**Background**

Coaches and players who practise alone lose court time gathering balls. They need a small battery robot that finds a loose tennis ball, catches it, moves it and sends it along the court to a chosen place, one ball at a time.

**Goals**

- Handle ITF balls: 65.4 to 68.6 mm, 56.0 to 59.4 g.
- Find a ball 10 m away, and capture it when the approach is up to 18 mm off line.
- Drive at 1.2 m/s or more.
- Send a ball off at 3 m/s or more, one every 10 s.
- Run 90 minutes at a mean 25 W from a 14.4 V battery, and recharge within 5 hours.

**Constraints**

- It travels in a kit bag: at most 310 mm long, 240 mm wide and 165 mm high with all moving parts out, and at most 3.0 kg.
- Outdoor hard and clay courts, dry or in drizzle; no rain, hose or puddles.
- Stray balls and fences will hit it. A knock must not break a drive.
- One switch stops every drive. Any charge stored outside the battery falls below 12 V within 10 s.
- It charges from a 24 V adapter with a 5.5 x 2.1 mm plug, and from a floor dock whose two sprung contacts, 86 mm apart, meet it 11.5 mm above the ground.
- The owner can change the battery without opening the body.
- 100 robots a year. Parts made to order should cost under 650 dollars a robot, tooling share included.
- The maker is a small robot builder. It can pay for hard tooling for two pieces at most, and one fitter builds each robot with hand tools.

# The design

**Where the ball sits**

The ball is over a fifth of the permitted length, so I place it first. It sits in a V at the front, with flanks at 26 degrees, which centres any legal size. A 67 mm ball then lies with its centre 14 mm behind the lip and stands out about 19 mm ahead. The floor under it is open, so it rolls on the court, is never lifted, and clay falls out.

Something must keep it there while the robot turns. A driven roller 30 mm thick above a 68.6 mm ball would reach 99 mm, where I want the camera. Two side jaws need two drives or a linkage. One U-shaped wire bail needs one micro servo: it stands upright while the ball enters and swings forward over it. The narrowest place between its legs leaves the largest ball 21 mm to either side.

The bail carries at 55 degrees. Its bar is then 25 mm above its axis and 36 mm ahead, so a fence lifts it open as long as friction stays under 25/36 = 0.7. Between bar and ball there is 5 to 9 mm, depending on the ball. Dragging a ball takes 0.6 x 0.58 N x 43.5 mm = 0.015 N m; the servo is rated at 0.1. The crank's collar runs in the mouth liner, so the side force of a knock bypasses the servo's shaft; its torque turns the servo, which gets no pulses between moves, back to a stop.

**A kick in 25 mm**

At 3 m/s the ball holds 0.26 J. Flywheels would have to grip it from both sides, in a mouth that must stay open. A spring wound by a servo is possible, but 0.78 J at 0.2 N m peak takes 3.9 rad, and then a latch. I choose a solenoid: a mean 31 N over 25 mm gives 0.78 J. Straight from the battery, its 1.7 ohm coil could draw only 14.4/1.7 = 8.5 A, against the 21 A peak that it needs. So an 8,200 µF capacitor at 48 V feeds it, with 9.4 J, refilled in 2 s.

The coil sits behind the axle, and an 8 mm stainless rod runs forward between the motors, whose tails are over 55 mm apart. The aluminium striker is 40 mm wide and flat, so it also meets a ball that lies 16 mm aside. It starts about 7.5 mm behind the seated ball to gather speed. I estimate 3.7 m/s, and 3.4 with a warm coil. A light barrier permits a kick only when a ball lies in front of the striker. A spring returns the plunger, and rubber washers end both strokes.

**Wheels, and what carries them**

Two driven wheels and a castor turn on the spot; four fixed wheels would scrub clay. Accelerating 3 kg at 1.5 m/s² takes 4.5 N, and rolling on clay perhaps 1.5 N. At a radius of 52 mm that is 0.16 N m a wheel, against 0.3 rated and 0.8 peak from a 12 V, 34:1 gearmotor. At 250 rpm the 104 mm wheels give 1.36 m/s.

Each wheel sits directly on its gearmotor's 4 mm shaft. A separate axle with its own bearings would add parts and width. The milled mount carries the motor's face into the wheel, 9 mm from the tyre's middle. With all the weight on two wheels, 14.7 N x 9 mm = 132 N mm, or 21 MPa in the shaft. A side knock is worse: 50 N at the tread gives 2.6 N m and about 500 MPa where the shaft has its flat. A fall onto a wheel may bend a shaft, and so may a stray ball: arriving at 10 m/s and leaving at about 7 within about 5 ms, it pushes with a mean 0.058 x 17 / 0.005 = 197 N, and at the peak with about π/2 times that, 310 N. So before release each wheel must get bearings of its own, carried by the mount, that leave the shaft only the torque, despite the parts and width they add. Their size and spacing have to be worked out for that ball's peak, 310 N x 52 mm = 16 N m, together with a coupling that passes no bending to the shaft, and a way to reach the motor's screws in the mount's nose. The model still lacks these bearings. Two acetal skids, 6.5 mm above the court, catch the nose in hard braking.

**Eyes that fold away**

A fixed camera high enough to see far would take every stray ball. Mine folds into the brow and rises 60 degrees, which puts the lens 136 mm up, looking 11 degrees down. A ball from ahead folds it onto two lugs; one from behind stands its toes on two pads. Even 50 g at the head's tip, 41 mm out, needs only 0.02 N m of the servo's 0.1. Across a 70 degree view of 1,920 pixels, a ball at 10 m covers about 9. An ultrasonic ranger in the brow adds distance close in.

**Skeleton, skin and money**

A 4 mm plate of aluminium 5052 carries everything. Above it, a 2 mm deck on four 50 mm posts holds computer and control board. Plates are laser cut, which needs no tools, and round pieces are turned. The small shaped pieces, such as liner, rims, camera head and castor well, are sintered in PA12: at 100 a year moulds for them would never pay, and the tooling limit forbids them.

The shell is different. Its box is about 251 x 211 x 124 mm, 6.6 litres of powder bed for a thin dome. The cost aim therefore gives it one of the two moulds; the tyre gets the other. To keep the shell's tool to two plates without slides, it parts at axle height and its 3 mm PC-ABS walls lean 0.7 degrees both ways. Wheel openings, the crank's notch, the ranger's horn and the tail's windows are milled afterwards.

The fan draws through 123 holes of 3 mm (870 mm²) and a water-repellent mesh, past the computer's heat sink. The air leaves by eight slots in the base plate (930 mm²). The camera's pocket drains through its tray's legs into the mouth.

**Power and leads**

Four 18650 cells give 14.4 V x 3.4 Ah = 49 Wh. They lie low behind the axle and come out downward, behind a hatch with two screws and one plug. A 1 A charger on the control board is enough for the recharge time. Adapter jack and dock contacts each feed it through a diode, so bare contacts under the tail are not live on court. They and the button stand on the castor well, so no lead goes to the shell. Motor leads rise through grommets, and the leads run in clips along the deck's edges. On each board, only sockets with the same wiring share a plug type.

**Building and opening it**

The fitter builds drives, solenoid, mouth, camera tray and deck aside, then stacks them on the plate and plugs in every lead but the battery's. The robot can be tried bare. Then the shell goes down over it and is screwed on from below, and wheels, caps and battery follow. The wheels must go on after the shell: its openings narrow to 83 mm at the skirt, and a wheel is 104. So the fuse and the computer's USB ports are reached only with the wheels off.

**Against the brief**

- Ball sizes: met; the V seats every legal ball, with 5 to 9 mm to the bar.
- Capture 18 mm off line: the opening allows 21 mm with the largest ball; that the V then brings the ball to the middle, where the bail can close, is to be tested.
- Finding at 10 m: to be tested.
- Speed: met, 1.36 m/s against 1.2.
- Sending off at 3 m/s: to be tested; estimate 3.4 to 3.7. The robot must first edge forward to seat the ball. Its aim at the chosen place is to be tested too.
- One ball in 10 s: the capacitor refills in 2 s; the whole cycle is to be tested.
- 90 minutes: met by capacity, 49 Wh / 25 W = 117 minutes.
- Recharge: about 4 hours expected, to be tested.
- Size: met as drawn, 280 x 218 x 148 mm with bail and camera out, of the permitted 310 x 240 x 165. The wheels' own bearings may add at most 11 mm a side, to be checked once they are drawn.
- Mass: estimate 2.7 kg without the wheels' own bearings, which must fit in the 0.3 kg left to the limit; to be weighed.
- Drizzle and clay: to be tested. The vent is only a mesh, so rain is excluded.
- Knocks: not met at the wheel shafts, the weak spot. The rest is to be tested, and a fence with friction above 0.7 won't lift the bail: it must be carried more upright, or its wire, clip and bearing in the liner worked out for a run into such a fence at full speed.
- One switch: met; it cuts the battery from every drive. A 470 ohm resistor then takes the capacitor from 48 to 12 V in 5.3 s, of the 10 allowed.
- Adapter and dock: met; the contacts are 86 mm apart and 11.5 mm up.
- Battery change: met, through the hatch.
- Cost: not costed. Quotes for the pieces made to order, with their share of both moulds, must be added up against 650 dollars before release. The single-pull shell mould, the untooled small parts and the bought drives serve it.
- Tooling: met, two moulded pieces.
- Hand tools: not met as planned, since the yoke's clinch nuts and the standoffs in plate and deck need a press. The makers of those pieces must fit them before delivery.

design.py (build123d, millimetres) builds the pieces and their assembly, and ends with product, the parts list, where each made piece names the folder of its shop programs. Its other words: bodies: what moves as one, the first standing still; joins: how the copies of a body hold; joints: a tree, each at 0 in the pose drawn; loose: taken away before the rest moves; stops: copies that meet at the end of a range; rolls: how it runs on the floor; springs: their two ends; cables: drawn only; order: each copy with the way it comes from, and how far; show: about six seconds of the product at work; along: threaded on before the wire is fixed; in_place: wound, tied or threaded where it sits; yearly: how many are made in a year; spec: the ratings, loads, sizes and flows of such a product; turn: leaves its place by turning; drives: what moves each axis; tools: tool points with their payload. Part 1 of 3:

FILE: design.py
"""Ball retriever: two driven wheels and a castor, a wire bail that cages the ball, a solenoid kicker and a folding camera.

x runs to the robot's left, y from its lip to its rear, z up from the court.
"""

import functools
import math

from build123d import *


BALL_D, BALL_Y, BALL_TURN = 67, 14, -42

# Shell: a dome, cut by a flat face, a round brow and a top that rises to the rear
WALL, SHELL_T = 2.5, 3  # of the sintered pieces, and of the moulded shell
PARTING_Z, DRAFT, DRAFT_REACH = 52, 0.7, 100  # its mould parts at the axle's height; the walls lean in from there both ways
BROW_Z = 90  # where the face stands at FACE_Y
SKIRT_Z, FACE_Y, BROW_R, EDGE_R = 16, 7, 42, 4.5
TOP_Z, TOP_SLOPE = 129.8, 3  # the top's height over y = 0, and its angle
DOME_Y, DOME_H = 65, 124  # the dome's widest place, and the height over which it tucks in
DOME_HALF, DOME_REAR, DOME_FRONT = (102.8, 86.5), (187, 137), (202, 182)  # half axes at the skirt and at the crown
DOME_FULL = (2.8, 2.2)  # how square the rear is in plan; 2 is an ellipse
MOUTH_HALF, MOUTH_Z, MOUTH_R = 62, 79, 22
MOUTH_SHUT_OFF = 3.5  # degrees by which its sides lean above the parting, where steel shuts on steel
MOUTH_EDGE = [(-0.1, 1.7), (0.4, 0.9), (1.1, 0.3), (2.3, 0), (4.6, 0)]  # y, and by how much its round edge widens it
LIP = [(0.5, 5, 5), (1.5, 8.5, 7.5), (3.5, 12.5, 10.5), (5.5, 17.5, 14), (6.8, 22.5, 17), (8.3, 27, 19.5)]  # y, width beside and above the mouth
ARCH_X, ARCH_R, ARCH_LIP, ARCH_BLEND, ARCH_EDGE_R = 105.3, 55, 5, 14, 1.5
ARCH_ROWS = [(0, 1, 0), (0.04, 0.86, 0), (0.13, 0.6, 0), (0.32, 0.3, 0), (0.62, 0.08, 0.05), (1, 0, 0.7)]  # share of the blend's width and of its height, depth under the dome
ARCH_HOLLOW = [(103.2, 58, 46, 46), (101.7, 58.8, 56, 50), (100.1, 59.7, 60.5, 58.5), (97.8, 61.5, 66, 61.5), (94.5, 65, 72, 66), (85, 73, 75, 75)]  # x, and reach up, ahead and behind
LIP_T = 3.3
VENT_Y, VENT_PITCH, VENT_D, VENT_ROWS, VENT_COLUMNS = 118.5, 7.3, 3, 19, 7
POCKET_HALF, POCKET_Y, POCKET_R, POCKET_EDGE_R = 21.2, (19, 72.5), 4, 1.5
SILL_HALF, SILL_Y, SILL_Z, SILL_T = 12.5, 40.5, 115.5, 1.5  # the tongue between the camera's legs
SILL_FRONT, SILL_SLOPE, SILL_EDGE_R = 16.4, 55, 3  # the flat that leads up to it out of the brow
HORN_Y, HORN_Z, HORN_TILT = 8.3, 101, 23
HORN_D, HORN_DEPTH, HORN_ANGLE, HORN_EDGE_R, THROAT_D = 24.8, 9.5, 82, 2, 17  # its angle is a countersink's
SHELL_POSTS, SHELL_POST_LS, STUD_L, POST_TAP = [(76, 48), (67, 192)], (90, 70), 6, 10  # its bosses stand on four spacers
BUTTON_WINDOW, JACK_WINDOW = 20, 14  # in the tail
RIB_X, RIB_Y, RIB_T, RIB_H = 28, (80, 157), 1.6, 11  # ribs under the top; round the vent they are the fan's duct
INSERT_D, INSERT_L, BOSS_D, BOSS_H, SLIM_BOSS_D = 4, 6, 9, 10, 8  # M3 heat-set inserts and their bosses
PILOT_D, SERVO_PILOT_L = 1.7, 7.5  # for 2.2 tapping screws
SINTER_PLAY = 0.3  # of a bought or machined part in a sintered hole

# Cooling: the fan draws through the vent and its mesh, and the air leaves by slots under the motors
MESH_SIZE, MESH_T = (53, 74), 0.5
BAFFLE_T, BAFFLE_GAP, BAFFLE_LAP = 6, 1, 1  # foam under the ribs, so that the fan draws through the mesh
OUTLET_X, OUTLET_Y, OUTLET_SIZE = 46, (72, 80, 88, 96), (30, 4)

# Base plate and mouth liner
PLATE_Z, PLATE_T, PLATE_GAP = 17, 4, 0.6
FLOOR = PLATE_Z + PLATE_T
VEE_Y, VEE_ANGLE, VEE_R, VEE_LEDGE = 51.5, 26, 30, 1  # apex of the liner's V; the plate stands out under it by the ledge
LINER_Y, CHEEK_Y = 5, 10.3  # how far forward things reach behind the lip, and beside it
LINER_BOSSES = [(56, 31), (30, 43.5)]
LINER_PEGS, PEG_D, PEG_L = [(43, 37)], 4, 3  # they locate it in the plate
DOWEL_D, DOWEL_L, DOWEL_PRESS, DOWEL_PLAY = 3, 8, 0.02, 0.05  # pressed into the plate; they locate the motor mounts and the yoke
BEAM_X, BEAM_Y, BEAM_D = 38, 40, 2.2  # light barrier across the V: a ball that breaks it lies before the striker's face; its tunnels shade it
SKID_X, SKID_Y, SKID_D, SKID_H, SKID_R = 77, 35, 12, 10.5, 2
SKID_HOLE, SKID_BORE, SKID_SEAT = 3.4, 6.2, 6  # its screw goes in from below
CONTACT_X, CONTACT_Y, CONTACT_SEAT, CONTACT_HOLE = 43, 228, (PLATE_Z - 3, FLOOR + 2.5), 13  # charging contacts under the tail
CONTACT_HEAD_D, CONTACT_HEAD_H, CONTACT_L = 10, 2.5, 21
TERMINAL_Z = CONTACT_SEAT[1] + 0.5 + 3.2  # on a wave washer and a first nut, so that it is clamped between metal
PANEL_X, PANEL_Y, PANEL_Z, PANEL_T = 13, 243.5, 54, 3  # button and charging jack stand on the chassis, so that no lead goes to the shell
BUTTON_D, JACK_D = 16, 8

# Wheels
AXLE_Y, WHEEL_R = 88.5, 52
WHEEL_X, WHEEL_W = 87, 20  # inner face, width
RIM_R, DISH_R, DISH_FOOT_R = 47, 42.5, 32
WEB, HUB = (9.8, 12.3), (14.5, 17)  # the rim's web and hub, from the wheel's inner face
HUB_D, HUB_PILOT, HUB_BOLTS = 24, 8, 17  # three screws clamp the rim to the hub
DISH_HOLES, DISH_HOLE_D, DISH_HOLE_R, DISH_PHASE = 18, 3.5, 35.5, 15
TYRE_SHOULDER, TREADS, TREAD_W, TREAD_DEPTH, TREAD_PHASE = 4.5, 15, 3, 2, 6.5
BEAD_W, BEAD_H = 4, 1  # the tyre's rib in the rim
CAP_R, CAP_EDGE, CAP_TOP, CAP_WALL = 33, 16.5, 22, 1.5
HOOK_R, HOOK_W, HOOK_T, HOOK_BARB, HOOK_RAMP = 24, 6, 1, 0.8, 55

# Wheel drives: each wheel sits on its gearmotor's shaft, whose face the mount carries to 9 from the tyre's middle. Depths are from that face
MOTOR_X, MOTOR_D, MOTOR_L, MOTOR_HOLES, MOTOR_PILOT, MOTOR_SHAFT, SHAFT_L, SHAFT_FLAT = 88, 25, 60, 17, 7, 4, 12, 1.5  # the face of a 25 mm spur gearmotor
FENDER_X, FENDER_T, FENDER_HOLES = 85, 2, [(-16.5, -13), (16.5, -13)]  # FENDER_X: the floor of a wheel well
MOUNT_T, MOUNT_R, MOUNT_FEET, MOUNT_PINS = 10, 21, 20, 35
MOUNT_SPAN = (FENDER_X - FENDER_T - MOUNT_T - MOTOR_X, FENDER_X - FENDER_T - MOTOR_X)
MOUNT_X = MOTOR_X + sum(MOUNT_SPAN) / 2
NOSE_D, NOSE_T, CUP_D, LEAD_IN = 30, 4, MOTOR_D + 0.5, 0.5  # the nose reaches through the fender into the wheel
MOTOR_SCREW_SINK = 6.72  # the countersink of ISO 10642 M3
FOOT_TAP, FOOT_DRILL, PIN_REAM, PIN_DRILL = 9, 12, 5, 6.5  # depths of the holes in the mount's foot
HUB_START, SET_SCREW_AT, SET_SCREW_L = NOSE_T + 0.7, 8.5, 8  # the hub bottoms on the shaft's end
HUB_FACE, HUB_END = (WHEEL_X + z - MOTOR_X for z in HUB)
CASTOR_Y, CASTOR_H, CASTOR_WHEEL_D, CASTOR_TRAIL, CASTOR_HOLE, CASTOR_EARS, CASTOR_SEAT = 220, 34, 25, 9, 46, 30, 4

# Bail
BAIL_Y, BAIL_Z, BAIL_HALF, BAIL_REACH, BAIL_R = 16, 32, 58, 43.5, 20
WIRE_D, FOOT_R, FOOT_L, BAIL_END = 2.5, 4, 12, 7  # BAIL_END: where the driven leg ends, above the axis
BAIL_SHUT = 55  # it carries a ball at this angle: its bar then stands 25 above its axis and level with the ball's front, so a wall lifts it open
BAIL_SPRING = 2  # degrees by which each corner springs open: the wire presses its foot into the liner with 4.5 N
CLIP_X, CLIP_W, CLIP_SPAN, CLIP_CHAMFERS = 55.3, 8, (4.5, 18.5), (2.3, 0.4)
CRANK_X, CRANK_W, COLLAR_D, RUN_GAP = 58.5, 10, 12, 0.25  # the clip's crank holds the servo's arm; its collar runs in the liner
BAIL_STOP_X, BAIL_STOP_Y, BAIL_STOP_T = 60, 9, 2.5  # a ledge round the crank's notch
NOTCH_X, NOTCH_Z, NOTCH_R = 65, (25.5, 53), 2.8  # lets the servo's arm through the lip

# Micro servo, 23 x 12 with holes 28 apart; depths are from the top of its gear boss
SERVO_BODY, SERVO_W, SERVO_H, SERVO_BOSS, SERVO_TABS, SERVO_HOLES = (-6, 17), 12, 27, 4, (8.5, 11), (-8.5, 19.5)
SERVO_BOSSES = [(0, 11.6), (6.5, 5.5)]  # place and diameter
ARM_TOP, ARM_T, ARM_L, ARM_W, ARM_HUB, ARM_HOLES, SPLINE_H = 5, 2, 15, 5.5, 7, (7, 14), 3.5
BAIL_SERVO_X = 67
ARM_PLAY, ARM_WEB, ARM_SCREW_HOLE, ARM_SCREW_BORE = 0.1, 1.5, 2.4, 4.3  # each arm lies in a pocket; an M2 screw clamps the pocket's floor and the arm on the spline

# Camera head, as folded: a wedge, thin at its top, whose whole front is one dish round the lens
TILT_Y, TILT_Z = 38, 107
HEAD_HALF, LEG_W, HEAD_EDGE_R, HEAD_CORNER_R = 18.5, 5, 1.9, 3.8
HEAD_TOE, TOE_SLOPE, HEAD_BROW, HEAD_CROWN = (25.5, 115), 47, (56.7, 131.1), (69.4, 133.2)  # the flat brow runs up to the crown
HEAD_UNDER, HEEL_Y, TAIL_Y, REST_Y = TILT_Z - 5, TILT_Y - 4, 49, (43, 48)  # the legs' underside, and the lugs that it folds onto
CHIN = 10  # from the hinge to the face between the legs, which lies over the sill when the head is raised
LENS_Y, LENS_Z, LENS_ANGLE, LENS_D, LENS_H = 60.6, 126, 49, 7, 2.2
HEAD_DISH, DISH_FOOT_D = 26, 7.8  # slope of the cone round the lens
HOLDER_W, HOLDER_AT, MODULE_W, MODULE_SPAN, MODULE_BACK = 8.5, 1.3, 12, (-6, 4.3), 3.6  # the camera's lens holder and its board, from the foot of the lens
COVER_AT, COVER_T, COVER_HALF, COVER_SPAN, COVER_SCREWS = MODULE_BACK + 0.3, 1.2, 13, (-9, 5.5), [(-9.8, -4), (9.8, -4)]  # sunk between the legs
GASKET_W, GASKET_T, GASKET_GAP = 14.4, 1, 0.7  # closed-cell foam over the camera and its ribbon; the cover's feet set the squeeze
COVER_BACK, COVER_RIM, COVER_PILOT_L = COVER_AT + GASKET_GAP + COVER_T, 1, 5.3
TILT_SERVO_X, TILT_ARM_TURN = 22, -36  # its arm lies in the left leg, two teeth up from level
TILT_UP, TILT_OVER, TOE_REST = 60, 1.5, 4.5  # just past its range the toes stand on the tray, over this length
TRAY_HALF, TRAY_Y, TRAY_Z, TRAY_WALL, TRAY_GAP = 21.8, (17, 74.5), 98, 2, 0.8  # inside of the tray, a little wider than the shell's opening
TRAY_FRONT_Z = 107  # its front wall ends square under the brow
TRAY_LEG_X, DRAIN_Y, TRAY_SCREW_Y, TRAY_LEG_END, DRAIN_D, SPIGOT_D = 17.5, 19.5, 26.5, 40, 4, 6  # it stands on the liner and drains through it
STEP_HALF, STEP_Y = 12.8, 43.5  # the step under the sill
RIBBON_W, RIBBON_T = 12, 0.3
HOOD_HALF, HOOD_GAP, HOOD_T, HOOD_Z, HOOD_SLOT = 6.5, 3, 1.2, 103.5, (109, 112)  # the ribbon climbs under a hood to its slot in the tray's rear wall
PIN_X, PIN_D, PIN_L, PIN_FLOAT = -TRAY_HALF - TRAY_WALL, 4, 16, 0.6  # the right leg's pivot; before it goes in, its bore lets the arm's screw and the driver through
RANGER_Y, RANGER_SEAT, RANGER_D, RANGER_SCREWS = 14.7, 23.5, 16, [(-7.5, -10), (7.5, -10)]

# Kicker
KICK_Z, STROKE, RUN_UP = 39, 25, 8  # the striker gathers speed over its run-up before it meets the ball
STRIKER_Y = BALL_Y + BALL_D / 2 + RUN_UP
STRIKER_W, STRIKER_H, STRIKER_L, STRIKER_GAP = 40, 18, 10, 1.5  # its flat face meets a ball that lies 16 aside
KEY_AT, KEY_D, KEY_L, KEY_DEPTH, KEY_DRILL, KEY_PLAY = (13.5, 4), 4, 40, 6, 6.1, 0.8  # a dowel beside and below the rod keeps the striker level
BUFFER_T, BUFFER_D, STOP_T, STOP_D, BUFFER_STRETCH = 4, 18, 6, 24, 0.4  # the thin buffer takes the rebound, the thick one a whole kick of 0.8 J in 2.3 mm
SPANNER_HOLES, SPANNER_D, SPANNER_DEPTH = [(-5.5, 0), (5.5, 0)], 2, 2  # for a pin spanner, in the plunger's head
CUP_T, CUP_L = 4, 34  # the striker's cup: its floor stops the rebound, and its sides reach the V
CUP_Y = STRIKER_Y + STRIKER_L + BUFFER_T + CUP_T  # its back
ROD_D, ROD_L, ROD_THREAD, ROD_RELIEF, ROD_GAP = 8, 72.5, 9, 2, 1  # ROD_L between its shoulders; the gap is that in the liner
ROD_Y = STRIKER_Y + STRIKER_L
SPRING_WIRE, SPRING_D, SPRING_COILS, SPRING_FREE = 0.7, 11, 20, 75  # 1.8 to 4.2 N, 150 to 350 MPa; 15 short of solid at the stop
SPRING_Y = 82  # its seat in the front guide; the other end lies on the plunger
SPRING_L = ROD_Y + ROD_L - SPRING_Y
YOKE_Y, YOKE_GAP, YOKE_T, YOKE_W, YOKE_H, YOKE_FOOT, YOKE_R = 130, 50, 3, 40, 42, 21, 3
YOKE_FEET, YOKE_PIN_HOLE = 81, 3.2
YOKE_HOLES, YOKE_PINS = [(x, y * YOKE_FEET / 2) for y in (-1, 1) for x in (-10, 10)], [(0, y * YOKE_FEET / 2) for y in (-1, 1)]
CLINCH_D, GUIDE_D = 5.4, 15
FRONT_GUIDE, REAR_GUIDE = (8, 17, 27), (20, STOP_D, 2)  # length in the yoke, diameter and length outside it
GUIDE_SEAT_D, BARB_D, BARB_AT, BARB_L = GUIDE_D + 0.08, GUIDE_D + 0.6, YOKE_T + 0.2, 1.4  # the barb catches behind the yoke
PAD_D, PAD_BORE, PAD_T, PAD_GAP = 30, 18, 3.2, 2.3  # foam rings on bobbin, battery and capacitor, and the gap that squeezes them
BOBBIN_D, BOBBIN_CORE, BOBBIN_BORE, BOBBIN_CHEEK, BOBBIN_L = 35, 18, 15.2, 2, YOKE_GAP - PAD_GAP
BOBBIN_Y = YOKE_Y + YOKE_GAP / 2 - BOBBIN_L  # the kick presses it on the yoke's rear leg
PLUNGER_D, PLUNGER_HEAD_T, PLUNGER_TAP, PLUNGER_DRILL = 12, 3, 11, 14
YOKE_FACES = (YOKE_Y - YOKE_GAP / 2 - YOKE_T, YOKE_Y + YOKE_GAP / 2 + YOKE_T)
PLUNGER_L = YOKE_FACES[1] + REAR_GUIDE[2] + STOP_T + STROKE - ROD_Y - ROD_L

# Battery, deck and boards
BATTERY_X, BATTERY_Y, BATTERY_W, BATTERY_L, BATTERY_PLAY = 43, 148, 38, 70, 0.4
CRADLE_WALL, CRADLE_EARS, CRADLE_SCREW_X, CRADLE_FOOT = 2, 42, 14, 4.5
NICHE_W, NICHE_L, NICHE_PLUG_Y = 12, 50, 15  # beside the pack, for its lead and plug
HATCH_T, HATCH_LAP = 2, 2  # the pack comes out downward, through the base plate
POSTS, POST_L = [(x, y) for y in (63, 200) for x in (-57, 57)], 50
DECK_Z, DECK_T, DECK_HALF, DECK_Y = FLOOR + POST_L, 2, 62, (57, 223)
GROMMET_X, GROMMET_HOLE, STANDOFF_D = 31, 18, 4.2
SADDLE_X, SADDLE_Y, SADDLE_W, SADDLE_H = 56, (108, 140), 11, 15  # cable clips along the deck's edges
BOARD_T, SHORT_STANDOFF, LONG_STANDOFF = 1.6, 10, 16
COMPUTER_Y, COMPUTER_Z, COMPUTER_HOLES = 108, DECK_Z + LONG_STANDOFF, [(x, y) for y in (-29, 29) for x in (-43, 43)]
CAMERA_SOCKET_Y = -26  # behind the camera's tray, where a finger reaches it
SINK_Z, SINK_W, SINK_L, SINK_BASE, SINK_H = COMPUTER_Z + 9.5, 60, 44, 3, 12
THERMAL_PAD_T, THERMAL_GAP = 1, 0.7
SINK_FINS = [(-16, 6), *((3.5 * k, 1) for k in range(-3, 4)), (16, 6)]  # middle and width; the thick ones take the fan's screws
SINK_HOLES, SINK_TAP, SINK_DRILL = [(x, y) for y in (-16, 16) for x in (-25.5, 25.5)], 7, 9.5
FAN_W, FAN_H, FAN_HOLES = 40, 10, [(x, y) for y in (-16, 16) for x in (-16, 16)]
CONTROL_AT, CONTROL_SIZE = (0, 186, DECK_Z + SHORT_STANDOFF), (104, 70)
KICKER_AT, KICKER_SIZE = (-52, 148, PLATE_Z + SHORT_STANDOFF), (54, 76)
BOARD_INSET, BOARD_HOLE, BOARD_CORNER = 4, 3.2, 3
CAPACITOR_AT, CAPACITOR_D, CAPACITOR_H, LEAD_PITCH, LEAD_HOLE = (6, 13), 35, 40, 10, 2
PH, XH, VH = (2, 1.95, 4.5, 6, 8), (2.5, 2.45, 5.75, 7, 9.8), (3.96, 1.95, 8.5, 10.9, 16.5)  # JST: pitch, length beyond the end pins, width, height bare and mated
PLUG_KINDS = {f"{name}{ways}": (ways, *size) for name, size, counts in (("PH", PH, (3, 4)), ("XH", XH, (2, 3, 4, 5, 6)), ("VH", VH, (2, 3))) for ways in counts}
MR30, POWER_PIN_HOLE = (3, 3.5, 3.6, 5.2, 12, 19), 1.7  # the pack's connector, in the same sizes
CONTROL_SOCKETS = {  # kind, x, y and angle of the middle of each row of pins; only sockets with the same wiring share a kind
    "battery": ("VH3", 45.5, -21, 90), "left motor": ("XH6", 46.5, -5, 90), "bail servo": ("XH3", 46.5, 10, 90), "camera servo": ("XH3", 46.5, 21.3, 90),
    "kicker": ("XH4", -46.5, -20.3, 270), "right motor": ("XH6", -46.5, -4.2, 270), "barrier": ("PH4", -46.5, 11, 270), "ranger": ("PH3", -46.5, 21.7, 270),
    "button": ("VH2", 30, -28.5, 0), "computer": ("XH5", -5, -29.5, 180), "jack": ("XH2", 14, 30, 180), "dock": ("XH2", 24, 30, 180),
}
KICKER_SOCKETS = {"control": ("XH4", -21.5, -22, 270), "coil": ("VH2", 20, -14, 90)}


# ---------------------------------------------------------------- features that many pieces share

CUT = Mode.SUBTRACT
UP, DOWN, LEFT, RIGHT, REAR, FRONT = (0, 0, 1), (0, 0, -1), (1, 0, 0), (-1, 0, 0), (0, 1, 0), (0, -1, 0)
STANDING = (Align.CENTER, Align.CENTER, Align.MIN)


def facing(at, way):
    """A place at a point, with its z along way."""
    return Location(Plane(at, z_dir=way))


def both(points):
    """The points and their mirror images across the robot's middle."""
    return [(side * x, *rest) for x, *rest in points for side in (1, -1)]


def block(x, y, z, mode=Mode.ADD):
    """Adds or cuts a box between two values on each axis."""
    with Locations((min(x), min(y), min(z))):
        Box(*(abs(a - b) for a, b in (x, y, z)), align=Align.MIN, mode=mode)


def pegs(points, way, d, length, mode=Mode.ADD):
    """Adds or cuts a cylinder from each point along way."""
    with Locations(*(facing(at, way) for at in points)):
        Cylinder(d / 2, length, align=STANDING, mode=mode)


def half_section(points):
    """The sketch of a turned piece, from its (radius, z) corners."""
    with BuildSketch(Plane.XZ) as section:
        with BuildLine():
            Polyline(*points, close=True)
        make_face()
    return section.sketch


def drilled(points, way, drill, drill_depth, d=None, depth=None):
    """Cuts blind holes with the drill's point, and opens them to d where they are tapped or reamed."""
    mouth = [(d / 2, 0), (d / 2, depth), (drill / 2, depth)] if d else [(drill / 2, 0)]
    section = half_section([(0, 0), *mouth, (drill / 2, drill_depth), (0, drill_depth + 0.3 * drill)])
    tool = Solid.revolve(section.face(), 360, Axis.Z)
    with Locations(*(facing(at, way) for at in points)):
        add(tool, mode=CUT)


def insert_holes(points, way=UP):
    pegs(points, way, INSERT_D, INSERT_L + 2, CUT)


def turned(points):
    with BuildPart() as piece:
        revolve(half_section(points), Axis.Z)
    return piece.part


def ring(bore, outside, length):
    return turned([(bore / 2, 0), (outside / 2, 0), (outside / 2, length), (bore / 2, length)])


def dowel(d, length):
    """ISO 2338"""
    return turned([(0, 0), (0.4 * d, 0), (d / 2, 0.1 * d), (d / 2, length - 0.1 * d), (0.4 * d, length), (0, length)])


def board_holes(size):
    return [(x * (size[0] / 2 - BOARD_INSET), y * (size[1] / 2 - BOARD_INSET)) for y in (-1, 1) for x in (-1, 1)]


def shifted(points, at):
    return [(at[0] + x, at[1] + y) for x, y in points]


def raised(points, z):
    return [(x, y, z) for x, y, *_ in points]


def slant(angle):
    return math.cos(math.radians(angle)), math.sin(math.radians(angle))


def top_z(y):
    return TOP_Z + y * math.tan(math.radians(TOP_SLOPE))


LEAN = math.tan(math.radians(DRAFT))
LEANING = Pos(0, 0, BROW_Z) * Rot(-DRAFT, 0, 0) * Pos(0, 0, -BROW_Z)
HORN = Plane((0, HORN_Y, HORN_Z), x_dir=LEFT, z_dir=(0, -slant(HORN_TILT)[0], slant(HORN_TILT)[1]))
ROOF = Pos(0, VENT_Y, top_z(VENT_Y) - SHELL_T) * Rot(TOP_SLOPE, 0, 0)  # under the middle of the vent
LENS = Plane((0, LENS_Y, LENS_Z), x_dir=LEFT, z_dir=(0, -slant(LENS_ANGLE)[0], slant(LENS_ANGLE)[1]))
BUTTON_AT, JACK_AT = both([(PANEL_X, PANEL_Y, PANEL_Z)])
BAIL_SERVO = Plane((BAIL_SERVO_X, BAIL_Y, BAIL_Z), x_dir=UP, z_dir=RIGHT)
TILT_SERVO = Plane((TILT_SERVO_X, TILT_Y, TILT_Z), x_dir=REAR, z_dir=RIGHT)
BAIL_ARM, TILT_ARM = Location(BAIL_SERVO), Location(TILT_SERVO) * Rot(0, 0, TILT_ARM_TURN)

# Screw patterns that two pieces share
MOTOR_SCREWS = both([(MOTOR_HOLES / 2, 0)])
MOUNT_SCREWS = both([(MOUNT_X, AXLE_Y + y * MOUNT_FEET / 2) for y in (-1, 1)])
HUB_SCREWS = [tuple(HUB_BOLTS / 2 * v for v in slant(angle)) for angle in (30, 150, 270)]
TRAY_SCREWS, DRAINS = both([(TRAY_LEG_X, TRAY_SCREW_Y)]), both([(TRAY_LEG_X, DRAIN_Y)])
DOWELS = both([(MOUNT_X, AXLE_Y + y * MOUNT_PINS / 2) for y in (-1, 1)]) + shifted(YOKE_PINS, (0, YOKE_Y))
SHELL_BOSSES = both([(*at, FLOOR + length) for at, length in zip(SHELL_POSTS, SHELL_POST_LS)])
OUTLETS = both([(OUTLET_X, y) for y in OUTLET_Y])
YOKE_SCREWS = shifted(YOKE_HOLES, (0, YOKE_Y))
CRADLE_HOLES, HATCH_HOLES = [(-y * CRADLE_SCREW_X, y * CRADLE_EARS) for y in (-1, 1)], [(0, y * CRADLE_EARS) for y in (-1, 1)]
CRADLE_SCREWS, HATCH_SCREWS = (shifted(holes, (BATTERY_X, BATTERY_Y)) for holes in (CRADLE_HOLES, HATCH_HOLES))
COMPUTER_SCREWS = shifted(COMPUTER_HOLES, (0, COMPUTER_Y))
CONTROL_SCREWS = shifted(board_holes(CONTROL_SIZE), CONTROL_AT)
KICKER_SCREWS = shifted(board_holes(KICKER_SIZE), KICKER_AT)


# ---------------------------------------------------------------- skin

def dome_axes(z, inset=0.0):
    """Half width, rear and front half axes and fullness of the dome at height z, or of a skin that lies inset within it."""
    t = max(z - SKIRT_Z, 0) / DOME_H

    def tucked(ends, power):
        fall = ends[0] - ends[1] - LEAN * DOME_H
        return ends[0] - LEAN * (z - SKIRT_Z) - fall * t**power - inset * math.hypot(1, fall * power * t ** (power - 1) / DOME_H)

    return tucked(DOME_HALF, 3.8), tucked(DOME_REAR, 3.2), tucked(DOME_FRONT, 1), DOME_FULL[0] + (DOME_FULL[1] - DOME_FULL[0]) * t


def dome_x(y, z, inset=0.0):
    """Below the parting the outside leans in, and the inside out."""
    half, rear, front, full = dome_axes(max(z, PARTING_Z), inset)
    length, power = (rear, full) if y > DOME_Y else (front, 2)
    return half * (1 - abs((y - DOME_Y) / length) ** power) ** (1 / power) + LEAN * max(PARTING_Z - z, 0) * (1 if inset else -1)


def dome_section(z, inset):
    half, rear, _, full = dome_axes(z, inset)
    side = [(dome_x(y, z, inset), y) for y in range(DOME_Y - 90, DOME_Y, 30)]
    for turn in range(0, 90, 10):
        c, s = math.cos(math.radians(turn)), math.sin(math.radians(turn))
        reach = (c**full + s**full) ** (-1 / full)
        side.append((half * c * reach, DOME_Y + rear * s * reach))
    points = [Vector(x, y, z) for x, y in (*side, (0, DOME_Y + rear), *((-x, y) for x, y in reversed(side)))]
    return Face(Wire([Edge.make_spline(points, parameters=list(range(len(points)))), Edge.make_line(points[-1], points[0])]))


def side_view(inset):
    """Face, brow and top."""
    rear = DOME_Y + DOME_REAR[0] + 10
    face = lambda z: (FACE_Y + inset + LEAN * (z - BROW_Z), z)
    with BuildSketch(Plane.YZ) as side:
        Polygon(face(SKIRT_Z), (rear, SKIRT_Z), (rear, top_z(rear) - inset), face(top_z(FACE_Y + inset) - inset), align=None)
        fillet(side.vertices().sort_by(Axis.X)[:2].sort_by(Axis.Y)[-1], BROW_R - inset)
    return side.sketch


@functools.cache
def hull(inset=0.0):
    """The shell's body with its lip, but without arches; with an inset, the room inside it. The skirt is drawn from the section at the parting."""
    with BuildPart() as body:
        loft([dome_section(z, inset) for z in range(10, 147, 17)])
        extrude(side_view(inset), amount=DOME_HALF[0] + 10, both=True, mode=Mode.INTERSECT)
        dome = body.faces().filter_by(GeomType.BSPLINE).sort_by(SortBy.AREA)[-1]
        fillet([e for e in dome.edges() if e.center().Z > SKIRT_Z + 1], EDGE_R - inset)
        add(LEANING * Pos(0, LIP_T if inset else 0, 0) * lip())
        split(bisect_by=Plane.XY.offset(PARTING_Z))
        waist, drop = body.faces().sort_by(Axis.Z)[0], PARTING_Z - SKIRT_Z + inset
        hem = waist.scale(1 + LEAN * drop / DRAFT_REACH * (1 if inset else -1), about=waist.center())
        loft([waist, Pos(0, 0, -drop) * hem], ruled=True)
    return body.part


@functools.cache
def wheel_arch():
    """The raised ring round the left wheel, blended into the dome."""
    def section(turn):
        at = lambda r: (AXLE_Y + r * math.cos(math.radians(turn)), WHEEL_R + r * math.sin(math.radians(turn)))
        rim = ARCH_R + ARCH_LIP
        height = ARCH_X - dome_x(*at(rim))
        apron = 1 / abs(slant(turn)[0]) if slant(turn)[1] < 0 else 1  # below the axle the blend runs straight down
        spots = [at((rim + out * ARCH_BLEND) * (apron if k > 1 else 1)) for k, (out, _, _) in enumerate(ARCH_ROWS)]
        blend = [Vector(dome_x(*spot) + height * rise - sink, *spot) for spot, (_, rise, sink) in zip(spots, ARCH_ROWS)]
        back = [blend[-1], Vector(FENDER_X, *at(ARCH_R - 1)), Vector(ARCH_X, *at(ARCH_R - 1)), blend[0]]
        steps = [0, 0.4, *(k - 1 + 10 * (apron - 1) for k in range(2, len(blend)))]
        return Face(Wire([Edge.make_spline(blend, parameters=steps), *(Edge.make_line(a, b) for a, b in zip(back, back[1:]))]))

    with BuildPart() as arch:
        loft([section(turn) for turn in range(-50, 231, 10)])
        fillet(arch.edges().filter_by(lambda e: e.center().X > ARCH_X - 0.1).sort_by(SortBy.LENGTH)[-1], ARCH_EDGE_R)
        split(bisect_by=Plane.XY.offset(SKIRT_Z))
    return arch.part


def mouth_section(y, beside=0.0, above=0.0, shut_off=0.0):
    """The mouth's outline at y, grown beside and above, and open below the skirt. In the mould its sides lean: by the draft below the parting, and by shut_off above it."""
    half, top = MOUTH_HALF + beside, MOUTH_Z + above
    side = [(half, 0), (half, top)]
    if shut_off:
        side = [(half + LEAN * PARTING_Z, 0), (half, PARTING_Z), (half - math.tan(math.radians(shut_off)) * (top - PARTING_Z), top)]
    with BuildSketch(Plane.XZ.offset(-y)) as section:
        Polygon(*side, *((-x, z) for x, z in reversed(side)), align=None)
        fillet(section.vertices().group_by(Axis.Y)[-1], MOUTH_R + above)
    return section.sketch


def mouth():
    with BuildPart() as opening:
        loft([mouth_section(y, grown, grown, MOUTH_SHUT_OFF) for y, grown in MOUTH_EDGE])
    return opening.part


def vent_holes():
    rows = [(VENT_COLUMNS - 1 + row % 2, VENT_Y + (row - (VENT_ROWS - 1) / 2) * VENT_PITCH / 2) for row in range(VENT_ROWS)]
    return [((k - (count - 1) / 2) * VENT_PITCH, y) for count, y in rows for k in range(count)]


@functools.cache
def lip():
    with BuildPart() as swell:
        loft([mouth_section(*row) for row in LIP])
    return swell.part


@functools.cache
def skin():
    """The closed outer body: hull and wheel arches, less the camera's pocket."""
    with BuildPart() as body:
        add(hull())
        add(wheel_arch())
        add(wheel_arch().mirror(Plane.YZ))
        extrude(pocket_plan(SILL_Z, POCKET_HALF, (0, POCKET_Y[1])), amount=30, taper=-DRAFT, mode=CUT)
        rim = lambda e: e.center().Z > SILL_Z + 1 and all(abs(v.X) < POCKET_HALF + 1 and v.Y < POCKET_Y[1] + 1 and v.Z > SILL_Z - 0.1 for v in e.vertices())
        fillet(body.edges().filter_by(rim), POCKET_EDGE_R)
        add(sill_approach(), mode=CUT)
    return body.part


# ---------------------------------------------------------------- body

def pocket_plan(z, half, span, grown=0.0):
    with BuildSketch(Plane.XY.offset(z)) as plan:
        with Locations((0, sum(span) / 2)):
            Rectangle(2 * (half + grown), span[1] - span[0] + 2 * grown)
        fillet(plan.vertices().group_by(Axis.Y)[-1], POCKET_R + grown)
    return plan.sketch


def arch_hollow_section(x, r, ahead, behind):
    """Straight below and round above, so that the shell goes down over the fenders."""
    spot = lambda y, z: Vector(x - LEAN * (z - SKIRT_Z), AXLE_Y + y, z)
    foot = [spot(y + math.copysign(1, y), SKIRT_Z - 2) for y in (-ahead, behind)]
    knee = [spot(y, WHEEL_R + math.sqrt(max(r * r - y * y, 0))) for y in (-ahead, behind)]
    return Face(Wire([Edge.make_line(foot[0], knee[0]), Edge.make_three_point_arc(knee[0], spot(0, WHEEL_R + r), knee[1]), Edge.make_line(knee[1], foot[1]), Edge.make_line(foot[1], foot[0])]))


@functools.cache
def bare_room():
    """The room inside the shell, with the hollows behind its arches."""
    with BuildPart() as arch:
        loft([arch_hollow_section(*row) for row in ARCH_HOLLOW], ruled=True)
    with BuildPart() as room:
        add(hull(SHELL_T))
        add(arch.part)
        add(arch.part.mirror(Plane.YZ))
    return room.part


def horn_pad_section(y, half):
    with BuildSketch(Plane((0, y, HORN_Z), x_dir=LEFT, z_dir=FRONT)) as section:
        Polygon((-half, -half), (half, -half), (half + 2, 16), (-half - 2, 16), align=None)
        fillet(section.vertices().group_by(Axis.Y)[0], half - 0.5)
    return LEANING * section.sketch


def ribs():
    """Two run from wall to wall, and two from the first of these to the tail"""
    def section(plane):
        with BuildSketch(plane) as rib:
            with Locations((0, 1)):
                Trapezoid(RIB_T, RIB_H + 2, 90 - DRAFT, rotation=180, align=(Align.CENTER, Align.MIN))
        return rib.sketch

    with BuildPart() as frame:
        for y in RIB_Y:
            extrude(section(Plane((0, y, top_z(y) - SHELL_T), x_dir=REAR, z_dir=LEFT)), amount=DOME_HALF[0], both=True)
        for side in (1, -1):
            extrude(ROOF * section(Plane((side * RIB_X, RIB_Y[0] - VENT_Y - 0.3, 0), x_dir=LEFT, z_dir=FRONT)), amount=-DOME_REAR[0])
        split(bisect_by=Plane(ROOF).offset(-RIB_H))
    return frame.part


def shell_boss():
    """A tube from its post up into the dome; its mouth takes an insert"""
    length, seat, core = 30, INSERT_L + 1, INSERT_D / 2 - 0.2
    return turned([(INSERT_D / 2, 0), (SLIM_BOSS_D / 2, 0), (SLIM_BOSS_D / 2 + 1.5 * LEAN * length, length),
                   (core - 2 * LEAN * (length - seat), length), (core, seat), (INSERT_D / 2, seat)])


def sill_plan(z, grown=0.0):
    """The ledge ahead of the camera's legs, and the tongue between them."""
    with BuildSketch(Plane.XY.offset(z)) as plan:
        Rectangle(2 * (TRAY_HALF + TRAY_WALL + grown), POCKET_Y[0] + grown, align=(Align.CENTER, Align.MIN))
        Rectangle(2 * (SILL_HALF + grown), SILL_Y + grown, align=(Align.CENTER, Align.MIN))
    return plan.sketch


@functools.cache
def shell_room():
    """The bare room less ribs, bosses, the horn's pad and the sill"""
    with BuildPart() as room:
        add(bare_room())
        add(ribs(), mode=CUT)
        with Locations(*SHELL_BOSSES):
            add(shell_boss(), mode=CUT)
        loft([horn_pad_section(LIP_T, 16), horn_pad_section(RANGER_Y - TRAY_GAP, 10.5)], ruled=True, mode=CUT)
        extrude(sill_plan(SILL_Z - SILL_T), amount=SILL_T + 1, mode=CUT)
    return room.part


def horn(stock=0.0):
    """The ranger's horn."""
    r, flare = HORN_D / 2 - stock, math.tan(math.radians(HORN_ANGLE / 2))
    return Location(HORN) * Rot(0, 0, 90) * turned([(0, -HORN_DEPTH), (r - flare * HORN_DEPTH, -HORN_DEPTH), (r + flare, 1), (0, 1)])


@functools.cache
def outside():
    """The skin with the horn and its throat in it."""
    with BuildPart() as body:
        add(skin())
        add(horn(), mode=CUT)
        cone = body.faces().filter_by(GeomType.CONE).sort_by_distance(HORN.origin)[0]
        fillet([e for e in cone.edges() if all(HORN.to_local_coords(v.center()).Z > -HORN_DEPTH / 2 for v in e.vertices())], HORN_EDGE_R)
        with BuildSketch(Plane((0, 0, HORN_Z), x_dir=LEFT, z_dir=REAR)):
            Circle(THROAT_D / 2)
        extrude(amount=POCKET_Y[0], mode=CUT)
    return body.part


def sill_approach():
    """The flat that leads out of the brow up to the sill."""
    fall = (SILL_FRONT - 15 * slant(SILL_SLOPE)[0], SILL_Z - 15 * slant(SILL_SLOPE)[1])
    with BuildPart() as opening:
        with BuildSketch(Plane.YZ) as side:
            Polygon(fall, (SILL_FRONT, SILL_Z), (POCKET_Y[0], SILL_Z), (POCKET_Y[0], SILL_Z + 10), (fall[0], SILL_Z + 10), align=None)
            fillet(side.vertices().sort_by_distance((SILL_FRONT, SILL_Z, 0))[0], SILL_EDGE_R)
        extrude(amount=POCKET_HALF - 0.05, both=True)
    return opening.part


def vent_pins():
    with BuildPart() as pins:
        pegs([(x, y, top_z(y) - SHELL_T - 0.5) for x, y in vent_holes()], UP, VENT_D, SHELL_T + 1)
    return pins.part


def trimmings():
    """Milled after moulding, as the horn is: the crank's notch, the wheels' openings and the tail's windows."""
    with BuildPart() as waste:
        with BuildSketch(Plane.XZ.offset(1)):
            with Locations((MOUTH_HALF, sum(NOTCH_Z) / 2)):
                RectangleRounded(2 * (NOTCH_X - MOUTH_HALF), NOTCH_Z[1] - NOTCH_Z[0], NOTCH_R)
        extrude(amount=-LINER_Y - 2)
        for side in (1, -1):
            pegs([(side * (ARCH_X - 13), AXLE_Y, WHEEL_R)], (side, 0, 0), 2 * ARCH_R, 15)
        pegs([BUTTON_AT], REAR, BUTTON_WINDOW, 10)
        pegs([JACK_AT], REAR, JACK_WINDOW, 10)
    return waste.part


def make_shell():
    with BuildPart() as shell:
        add(outside())
        add(mouth(), mode=CUT)
        add(shell_room(), mode=CUT)
        add([vent_pins(), trimmings()], mode=CUT)
    return shell.part


def make_vent_mesh():
    """A water-repellent weave under the vent: it keeps clay and drizzle out, and is brushed clean from above"""
    with BuildPart() as mesh:
        with BuildSketch():
            RectangleRounded(*MESH_SIZE, 3)
        extrude(amount=MESH_T)
    return mesh.part


def make_fan_baffle():
    """It closes the ribs' frame round the fan. It lies at the top's slope, so it is set ahead of the vent's middle."""
    with BuildPart() as baffle:
        with BuildSketch():
            with Locations((0, -(RIB_H + BAFFLE_T / 2) * math.tan(math.radians(TOP_SLOPE)))):
                RectangleRounded(2 * (RIB_X + BAFFLE_LAP), RIB_Y[1] - RIB_Y[0] + 2 * BAFFLE_LAP, 1)
                RectangleRounded(FAN_W + 2 * BAFFLE_GAP, FAN_W + 2 * BAFFLE_GAP, 4, mode=CUT)
        extrude(amount=BAFFLE_T)
    return baffle.part


def vee_y(x, apex):
    return apex - abs(x) * math.tan(math.radians(VEE_ANGLE))


def vee_plan(grown=0.0):
    """All that lies ahead of the liner's V."""
    half, apex = MOUTH_HALF + 5, VEE_Y + grown / slant(VEE_ANGLE)[0]
    with BuildSketch() as plan:
        Polygon((-half, 0), (half, 0), (half, vee_y(half, apex)), (0, apex), (-half, vee_y(half, apex)), align=None)
        fillet(plan.vertices().sort_by(Axis.Y)[-1], VEE_R + grown)
    return plan.sketch


def on_kicker(y, way=REAR):
    return Location(Plane((0, y, KICK_Z), x_dir=LEFT, z_dir=way))


def striker_outline(grown=0.0):
    with BuildSketch() as outline:
        SlotOverall(STRIKER_W + 2 * grown, STRIKER_H + 2 * grown)
    return outline.sketch


def make_mouth_liner():
    frame, cheek = BAIL_SERVO_X + SERVO_TABS[0], MOUTH_HALF + WALL
    with BuildPart() as hollow:
        extrude(mouth_section(0), amount=VEE_Y + 1, dir=REAR)
        extrude(vee_plan(), amount=MOUTH_Z + 5, mode=Mode.INTERSECT)

    with BuildPart() as liner:
        extrude(mouth_section(LINER_Y, WALL, WALL), amount=VEE_Y + WALL, dir=REAR)
        extrude(vee_plan(WALL), amount=MOUTH_Z + 5, mode=Mode.INTERSECT)
        split(bisect_by=Plane.XY.offset(FLOOR))

        # cup for the striker, bosses, pegs, the bail's bearing and its servo's frame
        extrude(on_kicker(CUP_Y, FRONT) * striker_outline(STRIKER_GAP + WALL), amount=CUP_L)
        pegs(raised(both(LINER_BOSSES), FLOOR), UP, BOSS_D, BOSS_H)
        pegs(raised(both(LINER_PEGS), FLOOR), UP, BOSS_D, WALL)
        pegs(raised(both(LINER_PEGS), FLOOR), DOWN, PEG_D, PEG_L)
        chamfer(liner.edges().group_by(Axis.Z)[0], 0.5)
        pegs([(-BEAM_X, BEAM_Y, BALL_D / 2)], LEFT, 7, 2 * BEAM_X)
        pegs([(-BAIL_HALF - FOOT_L - WALL, BAIL_Y, BAIL_Z)], LEFT, 9, FOOT_L)
        block((MOUTH_HALF, frame), (CHEEK_Y, BAIL_Y + SERVO_W / 2 + 3.3), (FLOOR, BAIL_Z + SERVO_HOLES[1] + 4.5))
        add(hollow.part, mode=CUT)

        extrude(on_kicker(CUP_Y - CUP_T, FRONT) * striker_outline(STRIKER_GAP), amount=CUP_L, mode=CUT)
        with BuildSketch(on_kicker(CUP_Y - CUP_T)):
            Circle(ROD_D / 2 + ROD_GAP)
            with Locations(KEY_AT):
                SlotCenterToCenter(2 * ROD_GAP, KEY_D + KEY_PLAY, rotation=math.degrees(math.atan2(*KEY_AT[::-1])))
        extrude(amount=CUP_T, mode=CUT)
        pegs([(-BEAM_X, BEAM_Y, BALL_D / 2)], LEFT, BEAM_D, 2 * BEAM_X, CUT)
        for side in (1, -1):
            pegs([(side * BEAM_X, BEAM_Y, BALL_D / 2)], (-side, 0, 0), 3 + SINTER_PLAY, 5.5, CUT)
        pegs([(-BAIL_HALF - FOOT_L, BAIL_Y, BAIL_Z)], LEFT, WIRE_D + 0.4, FOOT_L, CUT)

        # the crank swings in a notch whose floor and back are its stops; its collar runs in a saddle behind the cheek
        r, top = CRANK_W / 2 + RUN_GAP, NOTCH_Z[1]
        block((BAIL_STOP_X, MOUTH_HALF), (BAIL_STOP_Y, BAIL_Y + r + BAIL_STOP_T), (BAIL_Z - r - BAIL_STOP_T, top))
        with BuildSketch(Plane.YZ.offset(BAIL_STOP_X)) as notch:
            Polygon((0, BAIL_Z - r), (BAIL_Y + r, BAIL_Z - r), (BAIL_Y + r, top), (0, top), align=None)
            fillet(notch.vertices().group_by(Axis.X)[-1].sort_by(Axis.Y)[0], r)
            with Locations((BAIL_Y, BAIL_Z)):
                Circle(COLLAR_D / 2 + RUN_GAP)
        extrude(amount=cheek - BAIL_STOP_X, mode=CUT)
        with BuildSketch(Plane.YZ.offset(cheek)):
            SlotCenterPoint((0, BAIL_Z), (BAIL_Y, BAIL_Z), COLLAR_D + 2 * RUN_GAP)
        extrude(amount=frame - cheek, mode=CUT)
        block((BAIL_SERVO_X - 0.3, frame), (0, BAIL_Y + SERVO_W / 2 + 0.3), (BAIL_Z + SERVO_BODY[0] - 0.3, BAIL_Z + SERVO_BODY[1] + 0.3), CUT)
        pegs([(frame, BAIL_Y, BAIL_Z + at) for at in SERVO_HOLES], RIGHT, PILOT_D, SERVO_PILOT_L, CUT)
        pegs(raised(TRAY_SCREWS, MOUTH_Z), UP, 3.4, WALL, CUT)
        pegs(raised(DRAINS[:1], MOUTH_Z), UP, SPIGOT_D + SINTER_PLAY, WALL, CUT)
        with BuildSketch(Plane.XY.offset(MOUTH_Z)):  # the tray's first spigot locates it, the second only keeps it from turning
            with Locations(DRAINS[1]):
                SlotCenterToCenter(2 * SINTER_PLAY, SPIGOT_D + SINTER_PLAY)
        extrude(amount=WALL, mode=CUT)
        insert_holes(raised(both(LINER_BOSSES), FLOOR))
    return liner.part


def bay_plan(grown=0.0):
    """The battery's room and the niche beside it, from the middle of the pack."""
    w, l = BATTERY_W + 2 * (BATTERY_PLAY + grown), BATTERY_L + 2 * (BATTERY_PLAY + grown)
    with BuildSketch() as plan:
        Rectangle(w, l)
        Rectangle(w / 2 + NICHE_W, NICHE_L + 2 * grown, align=(Align.MIN, Align.CENTER))
        fillet([v for v in plan.vertices() if abs(v.Y) > l / 2 - 1 or v.X > w / 2 + 1], 1 + grown)
    return plan.sketch

def plate_holes():
    """The base plate's holes, by diameter. Those of 3 are tapped."""
    return {
        DOWEL_D - DOWEL_PRESS: DOWELS,
        3: both([(SKID_X, SKID_Y)]) + CRADLE_SCREWS + HATCH_SCREWS,
        3.4: both(LINER_BOSSES + [(CASTOR_EARS, CASTOR_Y)]) + POSTS,
        4: both(SHELL_POSTS),
        PEG_D + SINTER_PLAY: both(LINER_PEGS),
        4.5: MOUNT_SCREWS + YOKE_SCREWS,
        STANDOFF_D: KICKER_SCREWS,
        CONTACT_HOLE: both([(CONTACT_X, CONTACT_Y)]),
        CASTOR_HOLE: [(0, CASTOR_Y)],
    }


def make_base_plate():
    inset, apex = SHELL_T + PLATE_GAP, VEE_Y - VEE_LEDGE
    edge = lambda y: (dome_x(y, FLOOR, inset), y)
    rear, reach = dome_axes(PARTING_Z, inset)[1] + DOME_Y, math.sqrt(ARCH_R**2 - (WHEEL_R - FLOOR) ** 2)
    notch = (AXLE_Y - reach, AXLE_Y + reach)
    cheek = [(0, apex), (MOUTH_HALF, vee_y(MOUTH_HALF, apex)), (MOUTH_HALF, LINER_Y), (MOUTH_HALF + 6, LINER_Y), (MOUTH_HALF + 17, CHEEK_Y), edge(CHEEK_Y)]
    ahead, behind = (row[0] - PLATE_GAP - 0.1 for row in ARCH_HOLLOW[1:3])
    arch = [edge(AXLE_Y - 68), (ahead, AXLE_Y - 55), (ahead, notch[0]), (FENDER_X, notch[0]), (FENDER_X, notch[1]), (behind, notch[1]), (behind, AXLE_Y + 57), edge(AXLE_Y + 68)]
    with BuildPart() as plate:
        with BuildSketch() as plan:
            with BuildLine():
                Polyline(*cheek, *arch)
                ThreePointArc(arch[-1], edge(180), edge(200))
                ThreePointArc(edge(200), edge(222), edge(238))
                ThreePointArc(edge(238), edge(rear - 2), (0, rear))
                Line((0, rear), (0, apex))
            make_face()
            mirror(about=Plane.YZ)
            fillet([v for v in plan.vertices() if v.Y < arch[-1][1] - 1 and abs(v.X) > 1], 3)
            fillet([v for v in plan.vertices() if v.Y < notch[1] and abs(v.X) < 1], VEE_R)
            for d, points in plate_holes().items():
                with Locations(*points):
                    Circle(d / 2, mode=CUT)
            add(Pos(BATTERY_X, BATTERY_Y) * bay_plan(CRADLE_WALL + SINTER_PLAY), mode=CUT)
            with Locations(*OUTLETS):
                SlotOverall(*OUTLET_SIZE, mode=CUT)
        extrude(amount=PLATE_T)
    return plate.part


def make_skid():
    with BuildPart() as skid:
        Cylinder(SKID_D / 2, SKID_H, align=STANDING)
        fillet(skid.edges().group_by(Axis.Z)[-1], SKID_R)
        with Locations((0, 0, SKID_H)):
            CounterBoreHole(SKID_HOLE / 2, SKID_BORE / 2, SKID_H - SKID_SEAT)
    return skid.part


def make_castor_well():
    """Its wings carry the charging contacts, clear of the plate, and its panel the button and the jack."""
    inner, top = CASTOR_HOLE / 2, CASTOR_H - FLOOR
    contacts, (low, high) = both([(CONTACT_X, CONTACT_Y - CASTOR_Y)]), (z - FLOOR for z in CONTACT_SEAT)
    with BuildPart() as well:
        revolve(half_section([(0, 0), (inner + WALL, 0), (inner + WALL, 3), (15.5, top + CASTOR_SEAT), (0, top + CASTOR_SEAT)]), Axis.Z)
        with BuildSketch():
            SlotCenterToCenter(2 * CASTOR_EARS, BOSS_D)
        extrude(amount=BOSS_H)
        with BuildSketch():
            with Locations((0, CONTACT_Y - CASTOR_Y)):
                SlotCenterToCenter(2 * CONTACT_X, CONTACT_HOLE + 4)
        extrude(amount=high)
        pegs(raised(contacts, low), UP, CONTACT_HOLE - 0.4, -low)
        back, level = PANEL_Y - CASTOR_Y, PANEL_Z - FLOOR
        with BuildSketch(Plane.XZ.offset(-back)) as panel:
            Rectangle(4 * PANEL_X, level + PANEL_X, align=(Align.CENTER, Align.MIN))
            fillet(panel.vertices().group_by(Axis.Y)[-1], PANEL_X)
            for x, d in ((PANEL_X, BUTTON_D), (-PANEL_X, JACK_D)):
                with Locations((x, level)):
                    Circle((d + SINTER_PLAY) / 2, mode=CUT)
        extrude(amount=PANEL_T)
        with BuildSketch(*(Plane.YZ.offset(side * (2 * PANEL_X - WALL / 2)) for side in (1, -1))):
            Polygon((0, 0), (back, 0), (back, level - PANEL_X), (back - PANEL_T, level - PANEL_X), align=None)
        extrude(amount=WALL / 2, both=True)
        revolve(half_section([(0, 0), (inner, 0), (inner, 2), (14.5, top), (0, top)]), Axis.Z, mode=CUT)
        pegs([(0, 0, top)], UP, 6.4, CASTOR_SEAT, CUT)
        pegs(raised(contacts, low), UP, 4.3, high - low, CUT)
        insert_holes(both([(CASTOR_EARS, 0, 0)]))
    return well.part


CONTACT_STUD = [(1.5, -CONTACT_L), (2, 0.5 - CONTACT_L), (2, 0), (CONTACT_HEAD_D / 2, 0)]  # M4
CONTACT_HEAD = [(CONTACT_HEAD_D / 2, CONTACT_HEAD_H - 0.5), (CONTACT_HEAD_D / 2 - 0.5, CONTACT_HEAD_H)]


def make_charging_contact():
    return turned([(0, -CONTACT_L), *CONTACT_STUD, *CONTACT_HEAD, (0, CONTACT_HEAD_H)])


# ---------------------------------------------------------------- wheels and their drives; z is the axle, outward

def mount_outline():
    with BuildSketch() as plan:
        with Locations((0, FLOOR - WHEEL_R)):
            Rectangle(2 * MOUNT_R, WHEEL_R - FLOOR, align=(Align.CENTER, Align.MIN))
        Circle(MOUNT_R)
        fillet(plan.vertices().group_by(Axis.Y)[0], 1)
    return plan.sketch


def make_motor_mount():
    """A foot with a cup that takes the gearbox."""
    (back, front), foot = MOUNT_SPAN, FLOOR - WHEEL_R
    with BuildPart() as mount:
        extrude(Pos(0, 0, back) * mount_outline(), amount=MOUNT_T)
        pegs([(0, 0, front)], UP, NOSE_D, NOSE_T - front)
        chamfer(mount.edges().group_by(Axis.Z)[-1], LEAD_IN)
        with Locations(facing((0, 0, back), DOWN)):
            CounterSinkHole(CUP_D / 2, CUP_D / 2 + LEAD_IN, -back, 90)
        with Locations(facing((0, 0, 0), DOWN)):
            CounterSinkHole(MOTOR_PILOT / 2, MOTOR_PILOT / 2 + LEAD_IN, NOSE_T, 90)
        with Locations(*raised(MOTOR_SCREWS, NOSE_T)):
            CounterSinkHole(1.7, MOTOR_SCREW_SINK / 2, NOSE_T, 90)
        pegs(raised(FENDER_HOLES, back), UP, 3, MOUNT_T, CUT)
        drilled(both([(MOUNT_FEET / 2, foot, MOUNT_X - MOTOR_X)]), REAR, 3.3, FOOT_DRILL, 4, FOOT_TAP)
        drilled(both([(MOUNT_PINS / 2, foot, MOUNT_X - MOTOR_X)]), REAR, DOWEL_D - 0.1, PIN_DRILL, DOWEL_D + DOWEL_PLAY, PIN_REAM)
    return mount.part


SOCKET_REAM = SHAFT_L - HUB_START - 0.5
HUB_INBOARD = [(HUB_D / 2 - LEAD_IN, HUB_START), (HUB_D / 2, HUB_START + LEAD_IN), (HUB_D / 2, HUB_FACE)]
HUB_OUTBOARD = [(HUB_PILOT / 2 - LEAD_IN, HUB_END), (HUB_PILOT / 2, HUB_END - LEAD_IN), (HUB_PILOT / 2, HUB_FACE)]


def make_wheel_hub():
    """Its set screw bears on the flat of the gearmotor's shaft."""
    with BuildPart() as hub:
        revolve(half_section([(0, HUB_START), *HUB_INBOARD, *HUB_OUTBOARD[::-1], (0, HUB_END)]), Axis.Z)
        pegs([(0, 0, HUB_START)], UP, MOTOR_SHAFT - 0.2, SHAFT_L - HUB_START, CUT)
        with Locations(facing((0, 0, HUB_START), DOWN)):
            CounterSinkHole(MOTOR_SHAFT / 2, MOTOR_SHAFT / 2 + LEAD_IN, SOCKET_REAM, 90)
        pegs([(0, 0, SET_SCREW_AT)], REAR, 3, HUB_D, CUT)
        pegs(raised(HUB_SCREWS, HUB_FACE), DOWN, 3, HUB_FACE - HUB_START, CUT)
    return hub.part


@functools.cache
def make_left_fender():
    """Closes the wheel well against clay. It sits on the motor mount's nose, and its edge follows the shell."""
    with BuildPart() as fender:
        pegs([(FENDER_X - FENDER_T, AXLE_Y, WHEEL_R)], LEFT, 2 * (ARCH_R + FENDER_T), 25)
        add(Pos(-PLATE_GAP, 0, 0) * bare_room(), mode=Mode.INTERSECT)
        pegs([(FENDER_X, AXLE_Y, WHEEL_R)], LEFT, 2 * ARCH_R, 25, CUT)
        pegs([(FENDER_X, AXLE_Y, WHEEL_R)], RIGHT, NOSE_D + 2 * SINTER_PLAY, FENDER_T, CUT)
        pegs([(FENDER_X, AXLE_Y + y, WHEEL_R + z) for y, z in FENDER_HOLES], RIGHT, 3.6, FENDER_T, CUT)
        split(bisect_by=Plane.XY.offset(FLOOR + PLATE_GAP))
    return fender.part


def make_right_fender():
    with BuildPart() as fender:
        add(make_left_fender())
        mirror(about=Plane.YZ, mode=Mode.REPLACE)
    return fender.part


def make_wheel_rim():
    middle, barrel, sleeve = WHEEL_W / 2, RIM_R - 3, NOSE_D / 2 + 0.8
    with BuildPart() as rim:
        revolve(half_section([
            (0, HUB[0]), (sleeve, HUB[0]), (sleeve, 0), (sleeve + 2, 0), (sleeve + 2, WEB[0]),  # hub, and the labyrinth's sleeve
            (DISH_FOOT_R + 1, WEB[0]), (barrel, WHEEL_W - 2), (barrel, 0), (RIM_R - 0.6, 0), (RIM_R, 0.6),
            (RIM_R, middle - BEAD_W / 2), (RIM_R - BEAD_H, middle - BEAD_W / 2), (RIM_R - BEAD_H, middle + BEAD_W / 2), (RIM_R, middle + BEAD_W / 2),
            (RIM_R, WHEEL_W), (DISH_R, WHEEL_W), (DISH_FOOT_R, WEB[1]), (sleeve + 3, WEB[1]), (sleeve + 1.5, HUB[1]), (0, HUB[1])]), Axis.Z)
        with BuildSketch():
            Circle((HUB_PILOT + SINTER_PLAY) / 2)
            with Locations(*HUB_SCREWS):
                Circle(1.7)
            with PolarLocations(DISH_HOLE_R, DISH_HOLES, DISH_PHASE):
                Circle(DISH_HOLE_D / 2)
            with PolarLocations(HOOK_R - 0.6, 3):
                Rectangle(HOOK_T + 1.4, HOOK_W + 0.6)
        extrude(amount=WHEEL_W, mode=CUT)
    return rim.part


def make_tyre():
    middle, floor = WHEEL_W / 2, WHEEL_R - TREAD_DEPTH
    with BuildPart() as tyre:
        with BuildSketch(Plane.XZ) as section:
            with Locations((RIM_R, 0)):
                Rectangle(WHEEL_R - RIM_R, WHEEL_W, align=Align.MIN)
            fillet(section.vertices().group_by(Axis.X)[-1], TYRE_SHOULDER)
            with Locations((RIM_R, middle)):
                Rectangle(2 * BEAD_H, BEAD_W)
        revolve(axis=Axis.Z)
        groove = half_section([(floor - 1.5, 0), (WHEEL_R + 1, 0), (WHEEL_R + 1, WHEEL_W), (floor - 1.5, WHEEL_W), (floor, WHEEL_W - 3), (floor, 3)])
        cutter = extrude(groove, amount=TREAD_W / 2, both=True, mode=Mode.PRIVATE)
        with PolarLocations(0, TREADS, TREAD_PHASE):
            add(cutter, mode=CUT)
    return tyre.part


def make_wheel_cap():
    foot, outer = DISH_FOOT_R - 0.3, HOOK_R + HOOK_T / 2
    crown = lambda down: [(CAP_R - 1.3 * down, CAP_EDGE + 0.5 - 0.5 * down), (27, CAP_TOP - 2.7 - down), (15, CAP_TOP - 0.7 - down), (0, CAP_TOP - down)]
    with BuildPart() as cap:
        with BuildSketch(Plane.XZ):
            with BuildLine():
                for down in (0, CAP_WALL):
                    Spline(*crown(down), tangents=[(-1, 0.55), (-1, 0)])
                Polyline(crown(0)[0], (CAP_R, CAP_EDGE - 0.4), (foot, WEB[1]), (foot - CAP_WALL, WEB[1]), crown(CAP_WALL)[0])
                Line(crown(0)[-1], crown(CAP_WALL)[-1])
            make_face()
        revolve(axis=Axis.Z)
        back = lambda out: (outer + 0.1 + out, WEB[0] - out / math.tan(math.radians(HOOK_RAMP)))  # the barb's back is a ramp, so that the cap can be prised off
        crest, top = back(HOOK_BARB)
        hook = half_section([(outer - HOOK_T, CAP_TOP - 2.8), (outer, CAP_TOP - 2.8), back(-0.1), (crest, top), (crest, top - 0.4), (outer - 0.2, top - 2.8), (outer - HOOK_T, top - 2.8)])
        arm = extrude(hook, amount=HOOK_W / 2, both=True, mode=Mode.PRIVATE)
        with PolarLocations(0, 3):
            add(arm)
    return cap.part


# ---------------------------------------------------------------- bail; x is its axis

BAIL_CORNERS = [(-BAIL_HALF - FOOT_L, 0, 0), (-BAIL_HALF, 0, 0), (-BAIL_HALF, 0, BAIL_REACH), (BAIL_HALF, 0, BAIL_REACH), (BAIL_HALF, 0, BAIL_END)]
BAIL_RADII = [FOOT_R, BAIL_R, BAIL_R]
